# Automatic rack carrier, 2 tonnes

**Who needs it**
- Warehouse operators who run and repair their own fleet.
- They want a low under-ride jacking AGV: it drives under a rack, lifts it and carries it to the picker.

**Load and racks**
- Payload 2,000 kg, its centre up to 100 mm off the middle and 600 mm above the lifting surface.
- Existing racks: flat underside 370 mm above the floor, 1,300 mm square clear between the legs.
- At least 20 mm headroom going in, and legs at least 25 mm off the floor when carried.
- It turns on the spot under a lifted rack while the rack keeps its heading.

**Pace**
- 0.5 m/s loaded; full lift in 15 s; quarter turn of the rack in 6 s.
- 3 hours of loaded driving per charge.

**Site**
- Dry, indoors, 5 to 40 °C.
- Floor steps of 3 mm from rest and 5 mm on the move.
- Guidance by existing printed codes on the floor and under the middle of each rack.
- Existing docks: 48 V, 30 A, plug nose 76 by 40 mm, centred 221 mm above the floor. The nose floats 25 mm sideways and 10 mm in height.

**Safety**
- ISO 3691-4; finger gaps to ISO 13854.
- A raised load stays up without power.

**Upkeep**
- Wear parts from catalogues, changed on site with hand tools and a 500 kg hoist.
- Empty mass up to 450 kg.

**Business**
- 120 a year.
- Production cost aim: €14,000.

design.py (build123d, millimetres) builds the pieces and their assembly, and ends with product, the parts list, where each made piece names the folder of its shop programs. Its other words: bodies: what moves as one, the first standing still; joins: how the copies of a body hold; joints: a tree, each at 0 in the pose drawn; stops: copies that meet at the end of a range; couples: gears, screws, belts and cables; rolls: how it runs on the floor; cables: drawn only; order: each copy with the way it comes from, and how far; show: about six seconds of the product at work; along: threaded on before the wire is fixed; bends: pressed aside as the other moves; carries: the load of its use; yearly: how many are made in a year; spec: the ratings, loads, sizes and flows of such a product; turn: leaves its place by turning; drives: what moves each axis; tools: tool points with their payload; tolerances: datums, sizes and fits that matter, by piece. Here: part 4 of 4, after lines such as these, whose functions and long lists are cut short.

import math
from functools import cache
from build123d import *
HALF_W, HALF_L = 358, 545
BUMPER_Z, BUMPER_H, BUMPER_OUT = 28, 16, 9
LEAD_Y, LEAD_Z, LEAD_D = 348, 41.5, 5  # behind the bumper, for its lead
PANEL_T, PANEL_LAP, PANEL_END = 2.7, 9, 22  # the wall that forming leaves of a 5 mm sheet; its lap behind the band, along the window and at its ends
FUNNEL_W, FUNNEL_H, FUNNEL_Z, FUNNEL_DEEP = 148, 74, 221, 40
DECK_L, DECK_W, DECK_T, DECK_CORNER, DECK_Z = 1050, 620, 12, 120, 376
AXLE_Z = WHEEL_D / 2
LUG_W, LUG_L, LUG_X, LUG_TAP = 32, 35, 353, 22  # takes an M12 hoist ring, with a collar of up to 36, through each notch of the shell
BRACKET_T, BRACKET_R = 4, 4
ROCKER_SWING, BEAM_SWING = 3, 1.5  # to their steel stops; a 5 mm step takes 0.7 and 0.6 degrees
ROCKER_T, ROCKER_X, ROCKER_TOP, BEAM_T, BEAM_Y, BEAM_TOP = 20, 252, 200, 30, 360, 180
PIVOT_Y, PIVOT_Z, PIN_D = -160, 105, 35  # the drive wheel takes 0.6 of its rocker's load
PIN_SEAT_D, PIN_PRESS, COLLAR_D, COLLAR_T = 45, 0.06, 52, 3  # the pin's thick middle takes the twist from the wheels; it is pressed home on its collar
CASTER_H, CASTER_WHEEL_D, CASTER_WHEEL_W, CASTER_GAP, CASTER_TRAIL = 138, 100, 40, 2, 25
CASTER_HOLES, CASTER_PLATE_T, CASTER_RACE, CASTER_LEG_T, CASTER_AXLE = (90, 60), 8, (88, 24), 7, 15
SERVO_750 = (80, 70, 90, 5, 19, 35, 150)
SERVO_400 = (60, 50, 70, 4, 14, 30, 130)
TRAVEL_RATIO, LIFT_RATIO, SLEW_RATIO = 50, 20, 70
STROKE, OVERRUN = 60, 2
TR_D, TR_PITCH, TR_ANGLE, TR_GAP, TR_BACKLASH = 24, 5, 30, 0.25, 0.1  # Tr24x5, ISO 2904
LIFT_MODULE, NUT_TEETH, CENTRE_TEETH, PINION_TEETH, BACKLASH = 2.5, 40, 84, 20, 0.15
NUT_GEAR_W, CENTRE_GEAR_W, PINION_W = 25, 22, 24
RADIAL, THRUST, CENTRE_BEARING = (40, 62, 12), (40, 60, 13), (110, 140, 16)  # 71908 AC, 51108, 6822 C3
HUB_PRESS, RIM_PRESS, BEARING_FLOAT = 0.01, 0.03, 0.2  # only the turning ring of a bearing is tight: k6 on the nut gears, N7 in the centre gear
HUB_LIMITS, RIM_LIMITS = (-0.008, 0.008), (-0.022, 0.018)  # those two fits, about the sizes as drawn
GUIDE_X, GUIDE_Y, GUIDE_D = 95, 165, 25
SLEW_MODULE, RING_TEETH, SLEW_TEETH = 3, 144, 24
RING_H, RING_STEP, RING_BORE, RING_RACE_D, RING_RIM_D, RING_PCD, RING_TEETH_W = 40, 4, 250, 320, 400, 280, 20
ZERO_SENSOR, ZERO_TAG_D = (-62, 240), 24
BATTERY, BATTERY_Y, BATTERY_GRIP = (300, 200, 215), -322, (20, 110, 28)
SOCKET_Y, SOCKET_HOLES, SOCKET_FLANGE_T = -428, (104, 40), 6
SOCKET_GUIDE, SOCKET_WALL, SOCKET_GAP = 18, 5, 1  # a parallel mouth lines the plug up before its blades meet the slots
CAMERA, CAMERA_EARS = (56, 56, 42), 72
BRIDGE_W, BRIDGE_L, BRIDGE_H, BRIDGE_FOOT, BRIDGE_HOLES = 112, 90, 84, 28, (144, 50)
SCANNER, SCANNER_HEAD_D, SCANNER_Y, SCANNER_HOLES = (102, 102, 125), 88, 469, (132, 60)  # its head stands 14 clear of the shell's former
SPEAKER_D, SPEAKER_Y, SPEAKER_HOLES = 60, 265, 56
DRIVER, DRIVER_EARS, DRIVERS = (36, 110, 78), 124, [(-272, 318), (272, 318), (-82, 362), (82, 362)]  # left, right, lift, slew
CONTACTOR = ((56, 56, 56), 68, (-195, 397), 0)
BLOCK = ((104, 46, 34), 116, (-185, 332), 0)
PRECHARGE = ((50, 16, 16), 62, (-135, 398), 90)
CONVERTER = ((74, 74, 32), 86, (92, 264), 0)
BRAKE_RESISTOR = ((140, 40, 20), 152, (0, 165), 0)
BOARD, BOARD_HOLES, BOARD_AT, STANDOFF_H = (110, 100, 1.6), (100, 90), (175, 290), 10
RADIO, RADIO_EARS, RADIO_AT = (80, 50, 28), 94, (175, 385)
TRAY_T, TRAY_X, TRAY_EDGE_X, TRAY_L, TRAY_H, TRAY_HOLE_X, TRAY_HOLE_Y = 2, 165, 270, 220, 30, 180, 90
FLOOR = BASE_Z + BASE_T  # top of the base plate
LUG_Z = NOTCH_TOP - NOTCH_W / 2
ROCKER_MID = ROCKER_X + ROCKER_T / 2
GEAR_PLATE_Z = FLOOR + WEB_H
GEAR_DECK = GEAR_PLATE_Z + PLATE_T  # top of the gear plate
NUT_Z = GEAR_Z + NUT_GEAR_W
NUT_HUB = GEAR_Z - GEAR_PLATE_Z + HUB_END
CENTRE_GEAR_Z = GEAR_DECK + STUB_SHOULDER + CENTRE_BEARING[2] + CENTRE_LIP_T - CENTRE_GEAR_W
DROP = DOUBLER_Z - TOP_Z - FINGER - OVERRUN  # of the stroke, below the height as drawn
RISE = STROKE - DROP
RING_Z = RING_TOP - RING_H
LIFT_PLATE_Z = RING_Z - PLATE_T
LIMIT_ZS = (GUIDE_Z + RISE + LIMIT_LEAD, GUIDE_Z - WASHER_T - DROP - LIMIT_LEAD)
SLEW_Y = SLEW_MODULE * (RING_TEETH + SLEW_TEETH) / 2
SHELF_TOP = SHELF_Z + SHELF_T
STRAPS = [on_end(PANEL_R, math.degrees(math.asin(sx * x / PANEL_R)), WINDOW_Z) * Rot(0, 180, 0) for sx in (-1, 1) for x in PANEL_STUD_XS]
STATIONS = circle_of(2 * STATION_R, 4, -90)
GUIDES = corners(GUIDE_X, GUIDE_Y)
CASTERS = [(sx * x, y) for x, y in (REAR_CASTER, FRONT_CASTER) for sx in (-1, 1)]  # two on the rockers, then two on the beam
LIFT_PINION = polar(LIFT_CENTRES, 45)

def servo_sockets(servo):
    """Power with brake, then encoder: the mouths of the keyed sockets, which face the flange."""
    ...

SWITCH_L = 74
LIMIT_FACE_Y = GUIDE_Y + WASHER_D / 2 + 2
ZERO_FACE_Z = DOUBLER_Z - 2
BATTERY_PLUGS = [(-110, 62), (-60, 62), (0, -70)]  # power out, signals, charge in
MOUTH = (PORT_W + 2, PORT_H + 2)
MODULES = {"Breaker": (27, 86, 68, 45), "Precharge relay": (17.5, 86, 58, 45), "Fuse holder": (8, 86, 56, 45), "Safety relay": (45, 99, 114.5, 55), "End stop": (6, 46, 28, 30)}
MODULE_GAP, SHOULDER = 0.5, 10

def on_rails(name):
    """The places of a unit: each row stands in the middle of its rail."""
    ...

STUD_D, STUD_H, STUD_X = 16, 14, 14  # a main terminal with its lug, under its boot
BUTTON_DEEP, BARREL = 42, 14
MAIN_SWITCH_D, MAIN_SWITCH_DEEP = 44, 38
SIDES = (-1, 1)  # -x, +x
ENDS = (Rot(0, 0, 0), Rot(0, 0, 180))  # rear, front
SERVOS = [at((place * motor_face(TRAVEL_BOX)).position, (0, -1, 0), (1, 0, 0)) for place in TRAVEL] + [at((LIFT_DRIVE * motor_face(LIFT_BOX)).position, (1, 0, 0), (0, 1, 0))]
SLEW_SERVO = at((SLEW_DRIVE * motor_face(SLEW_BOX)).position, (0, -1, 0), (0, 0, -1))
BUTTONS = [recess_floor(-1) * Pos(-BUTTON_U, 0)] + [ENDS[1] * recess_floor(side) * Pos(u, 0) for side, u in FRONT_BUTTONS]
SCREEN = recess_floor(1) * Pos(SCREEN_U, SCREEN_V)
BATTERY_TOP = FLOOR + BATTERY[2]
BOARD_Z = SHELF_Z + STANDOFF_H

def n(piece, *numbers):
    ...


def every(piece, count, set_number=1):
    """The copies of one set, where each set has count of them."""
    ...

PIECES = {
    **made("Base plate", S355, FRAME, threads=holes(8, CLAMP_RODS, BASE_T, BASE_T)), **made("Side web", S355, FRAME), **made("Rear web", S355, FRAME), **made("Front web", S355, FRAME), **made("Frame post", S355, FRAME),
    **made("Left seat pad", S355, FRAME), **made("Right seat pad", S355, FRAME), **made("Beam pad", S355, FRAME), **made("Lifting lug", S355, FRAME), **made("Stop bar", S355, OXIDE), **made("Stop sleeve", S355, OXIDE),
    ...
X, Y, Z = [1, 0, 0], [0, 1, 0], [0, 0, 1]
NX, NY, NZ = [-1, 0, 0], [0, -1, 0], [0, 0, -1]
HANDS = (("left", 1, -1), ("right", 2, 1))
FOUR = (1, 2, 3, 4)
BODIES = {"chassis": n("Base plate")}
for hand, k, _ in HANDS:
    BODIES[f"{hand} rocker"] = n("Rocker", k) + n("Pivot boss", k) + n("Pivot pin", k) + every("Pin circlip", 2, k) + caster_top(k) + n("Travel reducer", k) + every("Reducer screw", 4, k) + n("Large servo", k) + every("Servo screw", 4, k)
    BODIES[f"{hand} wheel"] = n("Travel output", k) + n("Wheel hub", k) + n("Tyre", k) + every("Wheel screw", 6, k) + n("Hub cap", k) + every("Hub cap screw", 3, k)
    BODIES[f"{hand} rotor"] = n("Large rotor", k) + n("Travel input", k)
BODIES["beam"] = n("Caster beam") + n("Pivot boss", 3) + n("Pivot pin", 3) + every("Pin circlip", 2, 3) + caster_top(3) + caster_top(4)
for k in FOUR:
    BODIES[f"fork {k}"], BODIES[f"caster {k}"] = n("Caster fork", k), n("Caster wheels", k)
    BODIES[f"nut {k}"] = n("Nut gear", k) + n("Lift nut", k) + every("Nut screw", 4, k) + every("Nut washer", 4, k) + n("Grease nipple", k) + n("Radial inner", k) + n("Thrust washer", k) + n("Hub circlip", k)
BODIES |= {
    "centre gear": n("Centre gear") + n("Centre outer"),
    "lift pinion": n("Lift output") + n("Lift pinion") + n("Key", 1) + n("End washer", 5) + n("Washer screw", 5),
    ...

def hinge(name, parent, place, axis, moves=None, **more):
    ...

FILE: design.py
# Rockers and beam follow an uneven floor between steel stops, the beam against its two buffers; the forks are steered by their trail
JOINTS = [
    {"name": "lift", "type": "slide", "on": "chassis", "moves": "lift", "at": [*GUIDES[0], GEAR_DECK], "axis": Z, "range": [-DROP - OVERRUN, RISE + OVERRUN]},
    hinge("turn", "lift", (0, 0, RING_Z + RING_H / 2), Z, "deck"),
    hinge("beam", "chassis", (0, BEAM_Y, PIVOT_Z), Y, range=[-BEAM_SWING, BEAM_SWING], holds_by="load"),
    *[joint for hand, k, sx in HANDS for joint in (
        hinge(f"{hand} rocker", "chassis", (sx * ROCKER_MID, PIVOT_Y, PIVOT_Z), X, range=[-ROCKER_SWING, ROCKER_SWING], holds_by="load"),
        hinge(f"{hand} wheel", f"{hand} rocker", (sx * ROCKER_X, 0, AXLE_Z), NX),
        hinge(f"{hand} rotor", f"{hand} rocker", SERVOS[k - 1].position, Y))],
    *[joint for k, (x, y), parent in zip(FOUR, CASTERS, ("left rocker", "right rocker", "beam", "beam")) for joint in (
        hinge(f"fork {k}", parent, (x, y, CASTER_H - CASTER_PLATE_T - 5), Z, holds_by="load"),
        hinge(f"caster {k}", f"fork {k}", (x, y - CASTER_TRAIL, CASTER_WHEEL_D / 2), NX))],
    *[hinge(f"nut {k}", "chassis", (x, y, GEAR_DECK), Z) for k, (x, y) in zip(FOUR, STATIONS)],
    hinge("centre gear", "chassis", (0, 0, CENTRE_GEAR_Z + CENTRE_GEAR_W / 2), Z),
    hinge("lift pinion", "chassis", (*LIFT_PINION, GEAR_PLATE_Z), Z),
    hinge("lift rotor", "chassis", SERVOS[2].position, X),
    hinge("slew pinion", "lift", (0, SLEW_Y, LIFT_PLATE_Z), Z),
    hinge("slew rotor", "lift", SLEW_SERVO.position, Y),
]
# Listed from each axis back to its motor; the power flows the other way
COUPLES = [
    *[{"follows": f"{hand} rotor", "drive": f"{hand} wheel", "ratio": TRAVEL_RATIO, "between": n("Travel input", k) + n("Travel output", k), "unit": True} for hand, k, _ in HANDS],
    *[{"follows": f"nut {k}", "drive": "lift", "ratio": -360 / TR_PITCH, "between": n("Lift nut", k) + n("Lift screw", k)} for k in FOUR],
    {"follows": "centre gear", "drive": "nut 1", "ratio": -NUT_TEETH / CENTRE_TEETH, "between": n("Centre gear") + n("Nut gear")},
    {"follows": "lift pinion", "drive": "centre gear", "ratio": -CENTRE_TEETH / PINION_TEETH, "between": n("Lift pinion") + n("Centre gear")},
    {"follows": "lift rotor", "drive": "lift pinion", "ratio": LIFT_RATIO, "between": n("Lift input") + n("Lift output"), "unit": True},
    {"follows": "slew pinion", "drive": "turn", "ratio": -RING_TEETH / SLEW_TEETH, "between": n("Slew pinion") + n("Slewing outer")},
    {"follows": "slew rotor", "drive": "slew pinion", "ratio": SLEW_RATIO, "between": n("Slew input") + n("Slew output"), "unit": True},
]
STOPS = [
    {"joint": "lift", "at": RISE + OVERRUN, "between": n("End washer") + n("Guide bush")}, {"joint": "lift", "at": -DROP - OVERRUN, "between": n("Lift screw") + n("Lift nut")},
    *[{"joint": f"{hand} rocker", "at": way * ROCKER_SWING, "between": n("Rocker", k) + stop} for hand, k, _ in HANDS for way, stop in ((1, n(f"{hand.title()} seat pad")), (-1, n("Stop bar", k)))],
    *[{"joint": "beam", "at": way * BEAM_SWING, "between": n("Caster beam") + n("Side web", 1 + (way > 0))} for way in SIDES],
]


def join(how, these, those):
    """Each of these to the one copy in those, or pair by pair."""
    return [[a, b, how] for a, b in zip(these, those * len(these) if len(those) == 1 else those)]


# Welds are MIG fillets, stitched on the bands, strips and doubler; the studs are welded by capacitor discharge. Screen, tags and bumpers are bonded with MS polymer
SEAT_PADS = n("Left seat pad") + n("Right seat pad")
STRIPS = (n("Waist strip"), n("Side strip", 1, 2))
JOINS = (join("weld", n("Side web", 1, 2) + n("Rear web") + n("Front web") + every("Frame post", 4) + SEAT_PADS + n("Beam pad") + every("Lifting lug", 4), n("Base plate"))
         + join("weld", n("Side web", 1, 2) + SEAT_PADS, n("Rear web")) + join("weld", n("Side web", 1, 2), n("Front web")) + join("weld", n("Side web", 1, 2), n("Beam pad")) + join("weld", n("Side web", 1, 2), SEAT_PADS)
         + join("weld", every("Frame post", 4), n("Side web", 1, 2, 1, 2))
         + join("weld", every("Caster pad", 4), n("Rocker", 1, 2) + n("Caster beam", 1, 1)) + join("weld", n("Deck doubler"), n("Deck")) + join("weld", n("Socket bracket"), n("Socket foot"))
         + join("weld", every("Pivot boss", 3), n("Rocker", 1, 2) + n("Caster beam"))
         + [j for k in (1, 2) for j in join("weld", every("Shell rib", 4, k) + n("Shell former", k) + every("Cover tab", 2, k) + every("Panel stud", 8, k) + STRIPS[k - 1], n("Upper band", k))
            + join("weld", every("Shell rib", 4, k) + every("Shell foot", 2, k) + STRIPS[k - 1], n("Lower band", k))]
         + join("press", every("Pivot pin", 3), every("Pivot boss", 3)) + join("press", every("Pivot bush", 6), every("Pivot seat", 6)) + join("press", n("Tyre", 1, 2), n("Wheel hub", 1, 2))
         + join("press", every("Radial inner", 4), every("Nut gear", 4)) + join("press", every("Thrust washer", 4), every("Nut gear", 4))
         + join("rests", every("Thrust seat", 4), n("Gear plate")) + join("press", n("Centre outer"), n("Centre gear"))
         + join("snap", every("Hub circlip", 4), every("Nut gear", 4)) + join("snap", n("Stub circlip"), n("Centre stub")) + join("snap", every("Pin circlip", 6), n("Pivot pin", 1, 1, 2, 2, 3, 3))
         + [j for k, pad in enumerate(SEAT_PADS + n("Beam pad"), 1) for j in join("press", every("Seat dowel", 4, k), [pad])] + join("press", every("Deck dowel", 8), n("Deck"))
         + join("press", n("Ring dowel", 1, 2), n("Slewing inner")) + join("press", every("Standoff", 4), n("Electrics plate"))
         + join("snap", n("Breaker") + n("Precharge relay") + n("Fuse holder") + n("End stop", 1, 2), n("DIN rail")) + join("snap", n("Safety relay") + n("End stop", 3, 4), n("DIN rail", 2))
         + join("glue", every("Zero tag", 2), n("Deck doubler")) + join("glue", n("Bumper", 1, 2), n("Lower band", 1, 2))
         + join("glue", n("Touchscreen"), n("Rear panel")) + join("glue", n("Name plate"), n("Deck")) + join("glue", n("Warning label"), n("Rear cover")))


def put(names, way=Z, travel=60, **more):
    return {"put": names, "from": list(way), "travel": travel, **more}


def group(name, first, steps, way=Z, travel=300):
    return [{"group": name, "steps": [{"put": first}, *steps]}, put([f"@{name}"], way, travel)]


def caster_steps(k):
    return [put(n("Caster plate", k) + n("Caster fork", k) + n("Caster wheels", k), NZ), put(every("Caster screw", 4, k))]


def seat_steps(k, way):
    return [step for j, sign in ((2 * k - 1, -1), (2 * k, 1)) for step in group(f"seat {j}", n("Pivot seat", j), [put(n("Pivot bush", j), [-sign * v for v in way], 40)], [sign * v for v in way], 40)]


def rocker_steps(hand, k, sx):
    return group(f"{hand} rocker", n("Rocker", k), [
        put(n("Caster pad", k), NZ), put(n("Pivot boss", k), X), put(n("Pivot pin", k), X, 90), *seat_steps(k, X), put(n("Pin circlip", 2 * k - 1), NX, 20), put(n("Pin circlip", 2 * k), X, 20), *caster_steps(k),
        *group(f"{hand} drive", n("Travel reducer", k) + n("Travel input", k) + n("Travel output", k), [put(n("Large servo", k) + n("Large rotor", k), Y), put(every("Servo screw", 4, k), Y, 140)], (-sx, 0, 0), 110),
        put(every("Reducer screw", 4, k), (sx, 0, 0), 90), *group(f"{hand} wheel", n("Wheel hub", k), [put(n("Tyre", k), (sx, 0, 0), 80)], (sx, 0, 0), 90), put(every("Wheel screw", 6, k), (sx, 0, 0)),
        put(n("Hub cap", k), (sx, 0, 0)), put(every("Hub cap screw", 3, k), (sx, 0, 0))])


def pinion_steps(k, key, name):
    return [put(n(key), (1, 1, 0), 8), put(n(name)), put(n("End washer", 4 + k)), put(n("Washer screw", 4 + k))]


def button_steps(k, operator, contacts=None):
    out = BUTTONS[k - 1].z_axis.direction
    return [put(operator, out, 50), put(contacts or n("Contact block", k), -out, 30)]


def shell_steps(k, way, fittings):
    """The finished shell goes on over the lifting lugs and is then let down."""
    inward, ribs, over = [-v for v in way], every("Shell rib", 4, k), LUG_Z + LUG_W / 2 - FLOOR + 4
    at_straps = lambda piece, count: [put(every(piece, count, len(STRAPS) * (k - 1) + j), (ENDS[k - 1] * strap).z_axis.direction, 20) for j, strap in enumerate(STRAPS, 1)]
    steps = [{"put": n("Lower band", k)}, put(STRIPS[k - 1]), put(every("Shell foot", 2, k), inward), put(n("Upper band", k), Z), put(n("Shell former", k), Z, 160),
             put(ribs[::2], (way[1], 0, 0)), put(ribs[1::2], (-way[1], 0, 0)), put(every("Cover tab", 2, k)), *at_straps("Panel stud", 2), put(n("Bumper", k), way, 260),
             put(n(("Rear panel", "Front panel")[k - 1]), inward, 80), *at_straps("Panel strap", 1), *at_straps("Panel nut", 2), *fittings]
    return [{"group": f"shell {k}", "steps": steps}, put([f"@shell {k}"], Z, over, path=[[0, 0, over], [560 * v for v in way]])]


ORDER = [
    {"put": n("Base plate")}, put(n("Side web", 1, 2), Z, 150), put(every("Frame post", 4), Z, 150), put(SEAT_PADS + n("Beam pad") + every("Lifting lug", 4), Z, 150), put(n("Rear web") + n("Front web"), Z, 150),
    put(every("Seat dowel", 12) + every("Beam buffer", 2)), *[step for hand in HANDS for step in rocker_steps(*hand)],
    *group("beam", n("Caster beam"), [put(n("Caster pad", 3, 4), NZ), put(n("Pivot boss", 3), NY), put(n("Pivot pin", 3), NY, 90), *seat_steps(3, Y), put(n("Pin circlip", 5), Y, 20), put(n("Pin circlip", 6), NY, 20), *caster_steps(3), *caster_steps(4)]),
    put(every("Seat screw", 12), Z, 150), put(every("Stop sleeve", 4), Z, 150), put(n("Stop bar", 1, 2)), put(every("Stop screw", 4), Z, 150),
    put(n("Wheel arch", 1, 2), Z, 200), put(every("Arch screw", 4), Z, 200),
    *group("cameras", n("Camera bridge"), [put(n("Camera", 2), NZ, 100), put(n("Camera screw", 3, 4), NZ, 100), put(n("Camera", 1)), put(n("Camera screw", 1, 2))]), put(every("Bridge screw", 4), Z, 150),
    put(n("Speaker"), Z, 150), put(every("Speaker screw", 4), Z, 150), put(n("Scanner"), Z, 150), put(every("Scanner screw", 4), Z, 150),
    put(n("Converter") + n("Brake resistor") + n("DIN rail", 2), Z, 150), put(n("Device screw", 17, 18, 19, 20) + n("Rail screw", 3, 4), Z, 150), put(n("Safety relay") + n("End stop", 3, 4), Z, 150),
    put(n("Proximity switch", 1, 2), NY, 80), put(n("Switch nut", 1, 3), NY, 30), put(n("Switch nut", 2, 4), Y, 48),
    *group("lift gearing", n("Gear plate"), [
        *[put(n("Thrust seat", k) + n("Thrust washer", k)) for k in FOUR],
        put(n("Cable tray", 1, 2)), put(every("Tray screw", 4)), put(every("Guide bush", 4)), put(every("Guide screw", 12), Z, 80),
        put(n("Grease nipple", 5, 7), NX, 10), put(n("Grease nipple", 6, 8), X, 10), put(n("Centre stub")), put(every("Stub screw", 4)),
        *group("lift drive", n("Lift reducer") + n("Lift input") + n("Lift output"), [put(n("Large servo", 3) + n("Large rotor", 3), NX), put(every("Servo screw", 4, 3), NX, 140)], NZ, 120), put(every("Lift drive screw", 4), Z, 80),
        *pinion_steps(1, "Key", "Lift pinion")[:2], *group("centre gear", n("Centre gear"), [put(n("Centre outer") + n("Centre inner"), NZ)], Z, 60), put(n("Stub circlip")), *pinion_steps(1, "Key", "Lift pinion")[2:],
        # Each 71908 is pressed onto its hub by the inner ring, from below, and slides into its seat; the thick shoulder of its outer ring faces up
        put(every("Nut gear", 4), Z, 80), *[put(n("Radial outer", k) + n("Radial inner", k), NZ, 30) for k in FOUR], put(every("Hub circlip", 4), NZ, 20),
        put(every("Lift nut", 4)), put(every("Grease nipple", 4), (1, 1, 0), 10),
        put(every("Guard post", 3)), put(n("Gear guard")), put(every("Guard screw", 3)),
        # Levelling: the screws are run in with their flats in line, each nut is turned in its slots until the four heads lie within 0.02 of one height, and only then screwed tight
        *[put(n("Lift screw", k), Z, 80, lead=TR_PITCH, at=[*STATIONS[k - 1], NUT_Z]) for k in FOUR], put(every("Nut washer", 16)), put(every("Nut screw", 16)),
        put(every("Guide rod", 4), Z, 110), put(every("End washer", 4), NZ), put(every("Washer screw", 4), NZ)]),
    put(every("Post screw", 4), Z, 150),
    put(every("Spacer", 4), Z, 200),
    *group("electrics", n("Electrics plate"), [
        put(every("Standoff", 4), NZ), put(every("Servo driver", 4) + n("Radio") + n("Contactor") + n("Terminal block") + n("Precharge resistor") + n("DIN rail") + n("Controller board")),
        put(every("Device screw", 16) + n("Rail screw", 1, 2) + every("Board screw", 4), Z, 100), put(n("Breaker") + n("Precharge relay") + n("Fuse holder") + n("End stop", 1, 2))]), put(every("Plate screw", 4), Z, 120),
    *group("lift plate", n("Lift plate"), [
        *group("slew drive", n("Slew reducer") + n("Slew input") + n("Slew output"), [put(n("Small servo") + n("Small rotor"), Y), put(every("Small servo screw", 4), Y, 140)], NZ, 80), put(every("Slew drive screw", 4)),
        *pinion_steps(2, "Slew key", "Slew pinion")[:2], put(n("Zero switch"), Z, 90), put(n("Switch nut", 5)), put(n("Switch nut", 6), NZ)], Z, 200),
    put(every("Lift plate screw", 8)), *group("slewing ring", n("Slewing inner") + n("Slewing outer"), [put(n("Ring dowel", 1, 2), NZ)], Z, 60), put(every("Ring screw", 8), Z, 80), *pinion_steps(2, "Slew key", "Slew pinion")[2:],
    put(n("Pinion guard"), Y, 90), put(n("Guard screw", 4, 5), Y),
    put(n("Clamp rod", 1, 2), Z, 60), put(n("Battery"), Z, 300), put(n("Battery clamp")), put(n("Clamp nut", 1, 2)),
    *group("socket", n("Socket foot"), [put(n("Socket bracket")), put(n("Charging socket"), NY, 90), put(every("Socket screw", 4), NY, 90)], NY, 150), put(every("Bracket screw", 4), Z, 230),
    *shell_steps(1, NY, [put(n("Touchscreen"), -SCREEN.z_axis.direction, 30), *button_steps(1, n("Stop switch") + n("Stop button"))]),
    *shell_steps(2, Y, [*button_steps(2, n("Stop switch", 2) + n("Stop button", 2)), *button_steps(3, n("Key switch")), *button_steps(4, n("Reset button")), *button_steps(5, n("Key switch", 2)),
                        *button_steps(6, n("Main switch knob"), n("Main switch"))]),
    put(every("Shell screw", 12), Z, 270),
    *[step for _, k, sx in HANDS for step in (put(n("Wheel guard", k), (sx, 0, 0)), put(every("Wheel guard screw", 4, k), (sx, 0, 0)))],
    put(n("Rear cover"), Z, 10, path=[[0, 0, 10], [0, -560, 0]]), put(n("Front cover"), Z, 10, path=[[0, 0, 10], [0, 560, 0]]),
    put(every("Cover screw", 4)), put(n("Warning label"), (0, -1, 1), 20),
    put(n("Centre ring"), Z, 80), put(every("Centre ring screw", 4)), *group("deck", n("Deck"), [put(n("Deck doubler"), NZ), put(every("Deck dowel", 8)), put(every("Zero tag", 2), NZ), put(n("Name plate"))], Z, 60), put(every("Deck screw", 8)),
]

# Supply rails and what hangs on them
#   48 V, 50 Ah battery (100 A peak) -> 100 A breaker -> main switch on the front panel -> 150 A contactor -> terminal block (fuses of 50, 50, 50 and 30 A) -> four servo drivers, 16 and 6 mm2
#   48 V behind the main switch -> 6.3 A fuse -> precharge relay -> 22 ohm, round the contactor: the drivers charge with 2.4 A for 1 s before it closes; its mirror contact is read back
#   The same fuse -> converter (return to the terminal block) -> 24 V, 5 A: controller board, safety relay with its switches, scanner, and the drivers' logic and brake outputs
#   24 V through the board (2 A fuse): cameras, screen, radio, speaker; 5 V and 3.3 V are made on the board
#   Left and right wheel (750 W, 19 A, 45 A peak), lift (19 A, 35 A peak) and slew (400 W, 10 A) servos: drivers 1 to 4, each by a motor-and-brake cable and an encoder cable
#   Upper limit switch -> lift driver; the slew driver's chopper -> brake resistor, which takes what a full battery refuses from the common 48 V bus
#   CAN from the board to the battery's management board and through the four drivers, whose violet cables also pass on 24 V, STO and the brake release; RS-485 to cameras and screen, and to the radio
#   Two stop buttons, two bumper edges, scanner, reset button and both wheel drivers' encoder outputs -> safety relay -> the drivers' quick stop (0.7 m/s2, 0.9 s), 1 s later their STO; the brakes close at rest
#   Buttons and edges also drop the contactor and need the reset button; after a scanner stop it drives on by itself when the field is free, and the warning field slows it first
#   Lower limit switch and zero switch, two OSSD channels each -> safety relay, which passes the limit on to the lift driver and the zero to the board
#   The safety relay alone picks the field set, from those two switches and the encoders, and gives it to the scanner on two antivalent pairs; any other code, or a pair at odds, stops the vehicle:
#     turning, as wide as the rack's swept circle, while the wheels run opposite ways; under a rack, with the deck down and lengthwise, below 0.3 m/s; empty, the same above 0.3 m/s; loaded, the widest, in every other case
#   It travels forward only: backward, onto the charger, the safety relay trips above 50 mm/s, from which it stops within 5 of the rear edge's 9
#   First key switch -> battery's wake input; second key switch -> both wheel brakes, which it opens for pushing while STO is on; charging socket -> battery's charge port
BOARD_PLUGS = {"supply": (-46, 30), "drives": (-46, 12), "battery": (-46, -5), "safety": (-46, -26), "upper camera": (-30, -42), "lower camera": (-12, -42), "screen": (6, -42),
               "radio": (-22, 42), "speaker": (0, 42)}


def cable(d, colour, first, *between, to):
    """From one plug to another; each station between them is a point on the chassis, or (body, point)."""
    held = [first[:2], *[s if isinstance(s[0], str) else ("chassis", s) for s in between], to[:2]]
    points = [Vector(p) for _, p in held]
    steps = [b - a for a, b in zip(points, points[1:])]
    ways = [first[2], *[a / a.length ** 2 + b / b.length ** 2 for a, b in zip(steps, steps[1:])], -to[2]]
    return {"d": d, "finish": f"{colour} rubber", "through": [[body, [round(v, 1) for v in p], [round(v, 3) for v in way.normalized()]] for (body, _), p, way in zip(held, points, ways)]}


def plug(point, way, body="chassis"):
    """A socket's mouth and the way that it looks."""
    return body, Vector(point), Vector(way)


def servo_plug(place, servo, k, body):
    return plug((place * Pos(*servo_sockets(servo)[k])).position, place.z_axis.direction, body)


def driver_plug(k, end, high, across=0):
    x, y = DRIVERS[k]
    return plug((x + across, y + end * (DRIVER[1] / 2 + 2), SHELF_TOP + high), (0, end, 0))


def end_plug(name, end, high, along=0):
    """In an end of a unit on a rail."""
    return plug((on_rails(name)[0] * Pos(end * MODULES[name][1] / 2, along, high)).position, (end, 0, 0))


def shoulder_plug(name, across, along=0):
    return plug((on_rails(name)[0] * Pos(across, along, MODULES[name][2] - SHOULDER)).position, Z)


def case_plug(case, z, way, u=0, v=0):
    """On the face of a case that looks along way: u along that face and v up it, or u and v from the middle of its top."""
    (length, wide, high), _, (x, y), turn = case
    half = (wide / 2, length / 2) if turn else (length / 2, wide / 2)
    return plug((x + u, y + v, z + high) if way == Z else (x + way[0] * half[0] + abs(way[1]) * u, y + way[1] * half[1] + abs(way[0]) * u, z + v), way)


def stud_plug(side, way):
    """On a main terminal of the contactor."""
    (_, _, high), _, (x, y), _ = CONTACTOR
    return plug(Vector(x + side * STUD_X, y, SHELF_TOP + high + STUD_H / 2) + Vector(way) * STUD_D / 2, way)


def board_plug(name):
    return plug((BOARD_AT[0] + BOARD_PLUGS[name][0], BOARD_AT[1] + BOARD_PLUGS[name][1], BOARD_Z + BOARD[2]), Z)


def battery_plug(k, way, across=0):
    x, y = BATTERY_PLUGS[k]
    return plug(Vector(x, BATTERY_Y + y, BATTERY_TOP + 12) + Vector(way[0] * 18 + way[1] * across, way[1] * 13 + way[0] * across), way)


def button_plug(k, across=0, deep=BUTTON_DEEP):
    return plug((BUTTONS[k] * Pos(across, 0, -deep)).position, -BUTTONS[k].z_axis.direction)


def bumper_plug(end):
    """The lead leaves the edge's back and goes in through the band, above the base."""
    return plug((-HALF_W, end * LEAD_Y, LEAD_Z), X)


def tray(x, z=207):
    """Forward along a cable tray."""
    return [(x, y, z) for y in (-TRAY_L / 2 - 25, -TRAY_L / 2, TRAY_L / 2 - 10, TRAY_L / 2 + 15)]


main_plug = lambda side: button_plug(5, side * STUD_X, MAIN_SWITCH_DEEP + STUD_H)
block_top = lambda u, v: case_plug(BLOCK, SHELF_TOP, Z, u, v)

safety_end = lambda high, along: end_plug("Safety relay", 1, high, along)
safety_top = lambda across, along: shoulder_plug("Safety relay", across, along)
CABLES = [
    # 48 V
    cable(8, "red", battery_plug(0, NX, 6), (-202, -231, 244), *tray(-254), (-277, 212, 219), (-273, 227, 222), to=end_plug("Breaker", -1, 32)),
    cable(8, "black", battery_plug(0, NX, -6), (-189, -223, 244), (-210, -193, 226), *tray(-226), (-215, 172, 248), (-180, 248, 278), (-164, 280, 275), to=block_top(42, -12)),
    cable(8, "red", end_plug("Breaker", 1, 36), (-118, 279, 231), (-116, 310, 229), (-108, 432, 219), to=main_plug(-1)),
    cable(8, "red", main_plug(1), (-139, 416, 236), (-148, 404, 248), to=stud_plug(1, X)),
    cable(8, "red", stud_plug(-1, NY), (-218, 337, 253), (-220, 328, 243), to=block_top(-36, -8)),
    cable(3, "red", stud_plug(1, NY), (-208, 316, 272), (-213, 309, 271), to=shoulder_plug("Fuse holder", -33)),
    cable(3, "red", shoulder_plug("Fuse holder", 33), (-184, 280, 272), (-216, 272, 270), to=shoulder_plug("Precharge relay", -33, -3)),
    cable(3, "red", end_plug("Precharge relay", 1, 30), (-127, 289, 220), (-125, 334, 210), to=case_plug(PRECHARGE, SHELF_TOP, NY, 0, 12)),
    cable(3, "red", case_plug(PRECHARGE, SHELF_TOP, Y, 0, 12), (-157, 457, 225), (-196, 442, 250), to=stud_plug(-1, Y)),
    cable(3, "red", end_plug("Fuse holder", 1, 18), (-124, 284, 201), (-112, 281, 190), (-73, 290, 156), (-14, 298, 97), (23, 301, 71), to=case_plug(CONVERTER, FLOOR, NX, 26, 20)),
    cable(3, "black", case_plug(BLOCK, SHELF_TOP, X, -16, 14), (-107, 301, 213), (-78, 280, 191), (-63, 283, 170), (-35, 291, 129), (10, 295, 81), to=case_plug(CONVERTER, FLOOR, NX, 18, 20)),
    cable(7, "black", block_top(-36, 12), (-228, 375, 268), (-244, 398, 265), (-266, 402, 246), to=driver_plug(0, 1, 38, -6)),
    cable(7, "black", block_top(42, 12), (-139, 352, 248), (-134, 366, 256), (-133, 375, 258), (-133, 434, 264), (-110, 450, 247), to=driver_plug(2, 1, 36, -6)),
    cable(7, "black", block_top(30, 12), (-133, 380, 267), (-82, 438, 254), (-28, 462, 245), (18, 467, 240), (27, 466, 239), to=driver_plug(3, 1, 38)),
    cable(7, "black", block_top(18, 12), (-121, 404, 277), (-97, 429, 273), (-41, 466, 252), (27, 475, 228), (101, 466, 212), (168, 451, 209), (219, 435, 217), to=driver_plug(1, 1, 38)),
    cable(10, "orange", plug((MOUTH[0] / 2 + SOCKET_WALL, SOCKET_Y - BRACKET_T - 35, FUNNEL_Z), X), (81, -460, 237), (82, -416, 266), to=battery_plug(2, X)),
    cable(5, "black", case_plug(BRAKE_RESISTOR, FLOOR, Z, 55, 12), (57, 187, 107), (66, 220, 166), (72, 251, 200), to=driver_plug(3, -1, 32, -8)),
    # Motors with their brakes, and encoders: each hangs in a loop
    cable(8, "orange", servo_plug(SERVOS[0], SERVO_750, 0, "left rocker"), (-201, 143, 206), (-198, 145, 216), (-210, 192, 250), to=driver_plug(0, -1, 44)),
    cable(6, "green", servo_plug(SERVOS[0], SERVO_750, 1, "left rocker"), (-227, 182, 206), (-252, 203, 236), to=driver_plug(0, -1, 60)),
    cable(8, "orange", servo_plug(SERVOS[1], SERVO_750, 0, "right rocker"), (223, 142, 197), (228, 142, 204), (270, 230, 238), to=driver_plug(1, -1, 44)),
    cable(6, "green", servo_plug(SERVOS[1], SERVO_750, 1, "right rocker"), (230, 175, 214), (270, 241, 253), to=driver_plug(1, -1, 60)),
    cable(8, "orange", servo_plug(SERVOS[2], SERVO_750, 0, "chassis"), (-35, 147, 160), (-46, 208, 174), (-53, 226, 188), to=driver_plug(2, -1, 36, 7)),
    cable(6, "green", servo_plug(SERVOS[2], SERVO_750, 1, "chassis"), (-73, 136, 159), (-68, 219, 176), (-71, 231, 188), to=driver_plug(2, -1, 48, 4)),
    cable(7, "orange", servo_plug(SLEW_SERVO, SERVO_400, 0, "lift"), ("lift", (49, 281, 281)), ("lift", (62, 218, 304)), (122, 236, 245), to=driver_plug(3, -1, 42, 10)),
    cable(5, "green", servo_plug(SLEW_SERVO, SERVO_400, 1, "lift"), ("lift", (36, 336, 210)), (64, 278, 224), to=driver_plug(3, -1, 53, 10)),
    # 24 V, buses and switches
    cable(4, "grey", case_plug(CONVERTER, FLOOR, Z, 8, 6), (99, 264, 161), (103, 265, 213), (125, 294, 236), to=board_plug("supply")),
    cable(3, "grey", case_plug(CONVERTER, FLOOR, NX, -20, 20), (19, 243, 65), to=safety_end(34, -16)),
    cable(5, "violet", board_plug("drives"), (121, 316, 236), (120, 440, 267), (108, 445, 264), to=driver_plug(3, 1, 62, -2)),
    cable(5, "violet", driver_plug(3, 1, 52, 8), (95, 437, 246), (190, 457, 251), to=driver_plug(1, 1, 62)),
    cable(5, "violet", driver_plug(3, 1, 70, -9), (30, 469, 265), (-11, 473, 265), to=driver_plug(2, 1, 70, 8)),
    cable(5, "violet", driver_plug(2, 1, 68, -6), (-104, 451, 268), (-165, 463, 271), to=driver_plug(0, 1, 66)),
    cable(5, "violet", safety_top(-33, 6), (-119, 276, 192), (-109, 304, 231), (-142, 414, 280), (-118, 450, 263), to=driver_plug(2, 1, 54, -4)),
    cable(4, "grey", battery_plug(1, X), (49, -243, 265), (134, -213, 254), *tray(245), (225, 205, 223), (194, 241, 237), to=board_plug("battery")),
    cable(4, "grey", plug((SCREEN * Pos(0, 0, -PANEL_T - 24)).position, -SCREEN.z_axis.direction), (173, -390, 213), (195, -324, 212), *tray(255), (233, 192, 225), (218, 209, 231), to=board_plug("screen")),
    cable(4, "grey", plug((0, -CAMERA[1] / 2, FLOOR + BRIDGE_H + 20), NY), (18, -54, 155), (45, -41, 171), (54, 5, 177), (47, 54, 171), (39, 137, 161), (40, 159, 161), (49, 209, 176), (74, 229, 206), (81, 232, 214), (128, 244, 228), to=board_plug("upper camera")),
    cable(4, "grey", plug((0, -CAMERA[1] / 2, FLOOR + BRIDGE_H - 24), NY), (12, -55, 117), (33, -45, 146), (47, 14, 165), (47, 53, 165), (46, 120, 160), (53, 172, 163), (64, 199, 166), (88, 240, 199), (108, 249, 216), (145, 251, 225), to=board_plug("lower camera")),
    cable(3, "grey", board_plug("radio"), (159, 350, 241), to=plug((RADIO_AT[0] - 10, RADIO_AT[1] - 15, SHELF_TOP + RADIO[2]), Z)),
    cable(4, "grey", plug((18, SPEAKER_Y, FLOOR + 24), X), (69, 270, 106), (85, 277, 163), (88, 278, 180), (114, 300, 228), (153, 321, 234), to=board_plug("speaker")),
    cable(4, "black", plug((GUIDE_X, LIMIT_FACE_Y + SWITCH_L, LIMIT_ZS[0]), Y), (67, 297, 151), (30, 302, 142), (-39, 280, 146), (-70, 267, 178), (-85, 274, 209), to=driver_plug(2, -1, 34, -9)),
    cable(4, "yellow", plug((GUIDE_X, LIMIT_FACE_Y + SWITCH_L, LIMIT_ZS[1]), Y), (56, 283, 95), (15, 280, 104), to=safety_end(76, 14)),
    cable(4, "yellow", plug((*ZERO_SENSOR, ZERO_FACE_Z - SWITCH_L), NZ, "lift"), (-58, 218, 185), (-39, 208, 148), (-27, 227, 137), to=safety_end(90, -16)),
    cable(4, "grey", button_plug(2), (-241, 424, 216), (-249, 423, 216), (-301, 330, 213), (-301, 316, 212), (-292, 259, 209), *tray(-245)[::-1], (-191, -183, 237), (-183, -185, 240), to=battery_plug(1, Y)),
    cable(4, "grey", button_plug(4), (140, 428, 223), (168, 420, 228), (186, 418, 231), to=driver_plug(1, 1, 50, -6)),
    # Stop circuit
    cable(5, "yellow", safety_end(62, -8), (35, 254, 134), (45, 254, 148), (96, 259, 229), to=board_plug("safety")),
    cable(3, "yellow", case_plug(CONTACTOR, SHELF_TOP, X, -16, 22), (-145, 374, 216), (-121, 344, 210), (-128, 280, 193), to=safety_top(-33, 16)),
    cable(3, "yellow", end_plug("Precharge relay", 1, 14), (-142, 272, 203), to=safety_top(-44, 16)),
    cable(4, "yellow", button_plug(0), (-182, -385, 217), (-197, -312, 214), *tray(-234), (-207, 172, 213), (-147, 220, 204), (-142, 233, 188), to=safety_top(-44, -16)),
    cable(4, "yellow", button_plug(1), (182, 436, 218), (165, 439, 218), to=button_plug(3, -8)),
    cable(5, "yellow", button_plug(3, 8), (133, 430, 182), (116, 406, 122), (80, 351, 69), (71, 337, 71), (48, 311, 85), (-5, 290, 95), to=safety_end(62, 14)),
    cable(6, "yellow", plug((-SCANNER[0] / 2, SCANNER_Y, FLOOR + 50), NX), (-87, 416, 83), (-89, 396, 80), (-92, 334, 78), (-52, 311, 85), (-33, 305, 84), (-19, 279, 85), to=safety_end(48, -8)),
    cable(4, "green", driver_plug(0, -1, 34, -8), (-274, 239, 230), (-211, 211, 225), (-185, 217, 220), (-146, 237, 199), to=safety_top(-44, -6)),
    cable(4, "green", driver_plug(1, -1, 34), (223, 216, 222), (213, 214, 221), (103, 225, 196), (93, 228, 187), (34, 241, 142), to=safety_end(76, -16)),
    cable(3, "black", bumper_plug(-1), (-345, -347, 50), (-332, -342, 107), (-317, -320, 167), (-306, -275, 200), (-273, -202, 201), (-248, -147, 201), *tray(-240)[1:], (-187, 203, 215), (-176, 212, 213), (-135, 240, 184), to=safety_top(-33, -16)),
    cable(3, "black", bumper_plug(1), (-338, 333, 54), (-316, 311, 73), (-263, 283, 111), (-194, 274, 146), (-165, 271, 161), to=safety_top(-44, 6)),
]

PAYLOAD = 2000  # its centre within 100 of the deck's and 600 above it; floor steps to 3 from rest, 5 on the move
product = {
    "name": "2 tonne under-ride jacking AGV",
    "yearly": 120,
    "pieces": PIECES, "bodies": BODIES, "joins": JOINS, "joints": JOINTS, "couples": COUPLES, "stops": STOPS, "order": ORDER, "cables": CABLES,
    "tolerances": {"Nut gear": {"features": [{"at": [(RADIAL[0] + HUB_PRESS) / 2, 0, -NUT_HUB / 2], "size": list(HUB_LIMITS)}]},
                   "Centre gear": {"features": [{"at": [(CENTRE_BEARING[1] - RIM_PRESS) / 2, 0, CENTRE_BEARING[2] / 2], "size": list(RIM_LIMITS)}]},
                   "Pivot pin": {"features": [{"at": [(PIN_SEAT_D + PIN_PRESS) / 2, 0, 0], "size": "h7"}]}},
    "bends": [[buffer, "Caster beam-1"] for buffer in every("Beam buffer", 2)],
    "rolls": {"along": Y, "wheels": [[f"{hand} wheel", f"Tyre-{k}"] for hand, k, _ in HANDS] + [[f"caster {k}", f"Caster wheels-{k}"] for k in FOUR]},
    # Peaks are the current limits set in the drivers: they keep the keys under 0.6 of their yield
    # The wheel drivers ramp at 0.3 m/s2 and curves are held to 0.5; with the load at its limits a wheel would lift at 0.9 forward or 1.1 sideways
    "drives": [
        *[{"joint": f"{hand} wheel", "by": n("Large servo", k) + n("Large rotor", k), "rated": 106, "peak": 250, "speed": 360, "brake": True} for hand, k, _ in HANDS],
        {"joint": "lift", "by": n("Large servo", 3) + n("Large rotor", 3), "rated": 33000, "peak": 60000, "speed": 6, "brake": True},
        {"joint": "turn", "by": n("Small servo") + n("Small rotor"), "rated": 400, "peak": 600, "speed": 42, "brake": True}],
    "tools": [{"on": "Deck-1", "at": [0, 0, DECK_Z + DECK_T], "payload_kg": PAYLOAD}],
    "carries": [{"on": ["Deck-1"], "newtons": round(PAYLOAD * 9.81)}],
    "show": [{"move": {"turn": 90}, "seconds": 1.2}, {"move": {"lift": -DROP}, "seconds": 1}, {"move": {"roll": 400}, "seconds": 1.3}, {"move": {"lift": RISE}, "seconds": 1.2},
             {"move": {"turn": 0}, "seconds": 1.2}, {"move": {"roll": 800}, "seconds": 1.3}],
    "spec": {"grams": 394000, "volts": 48, "size": [DECK_L, 2 * (HALF_L + BUMPER_OUT), DECK_Z + DECK_T]},
}
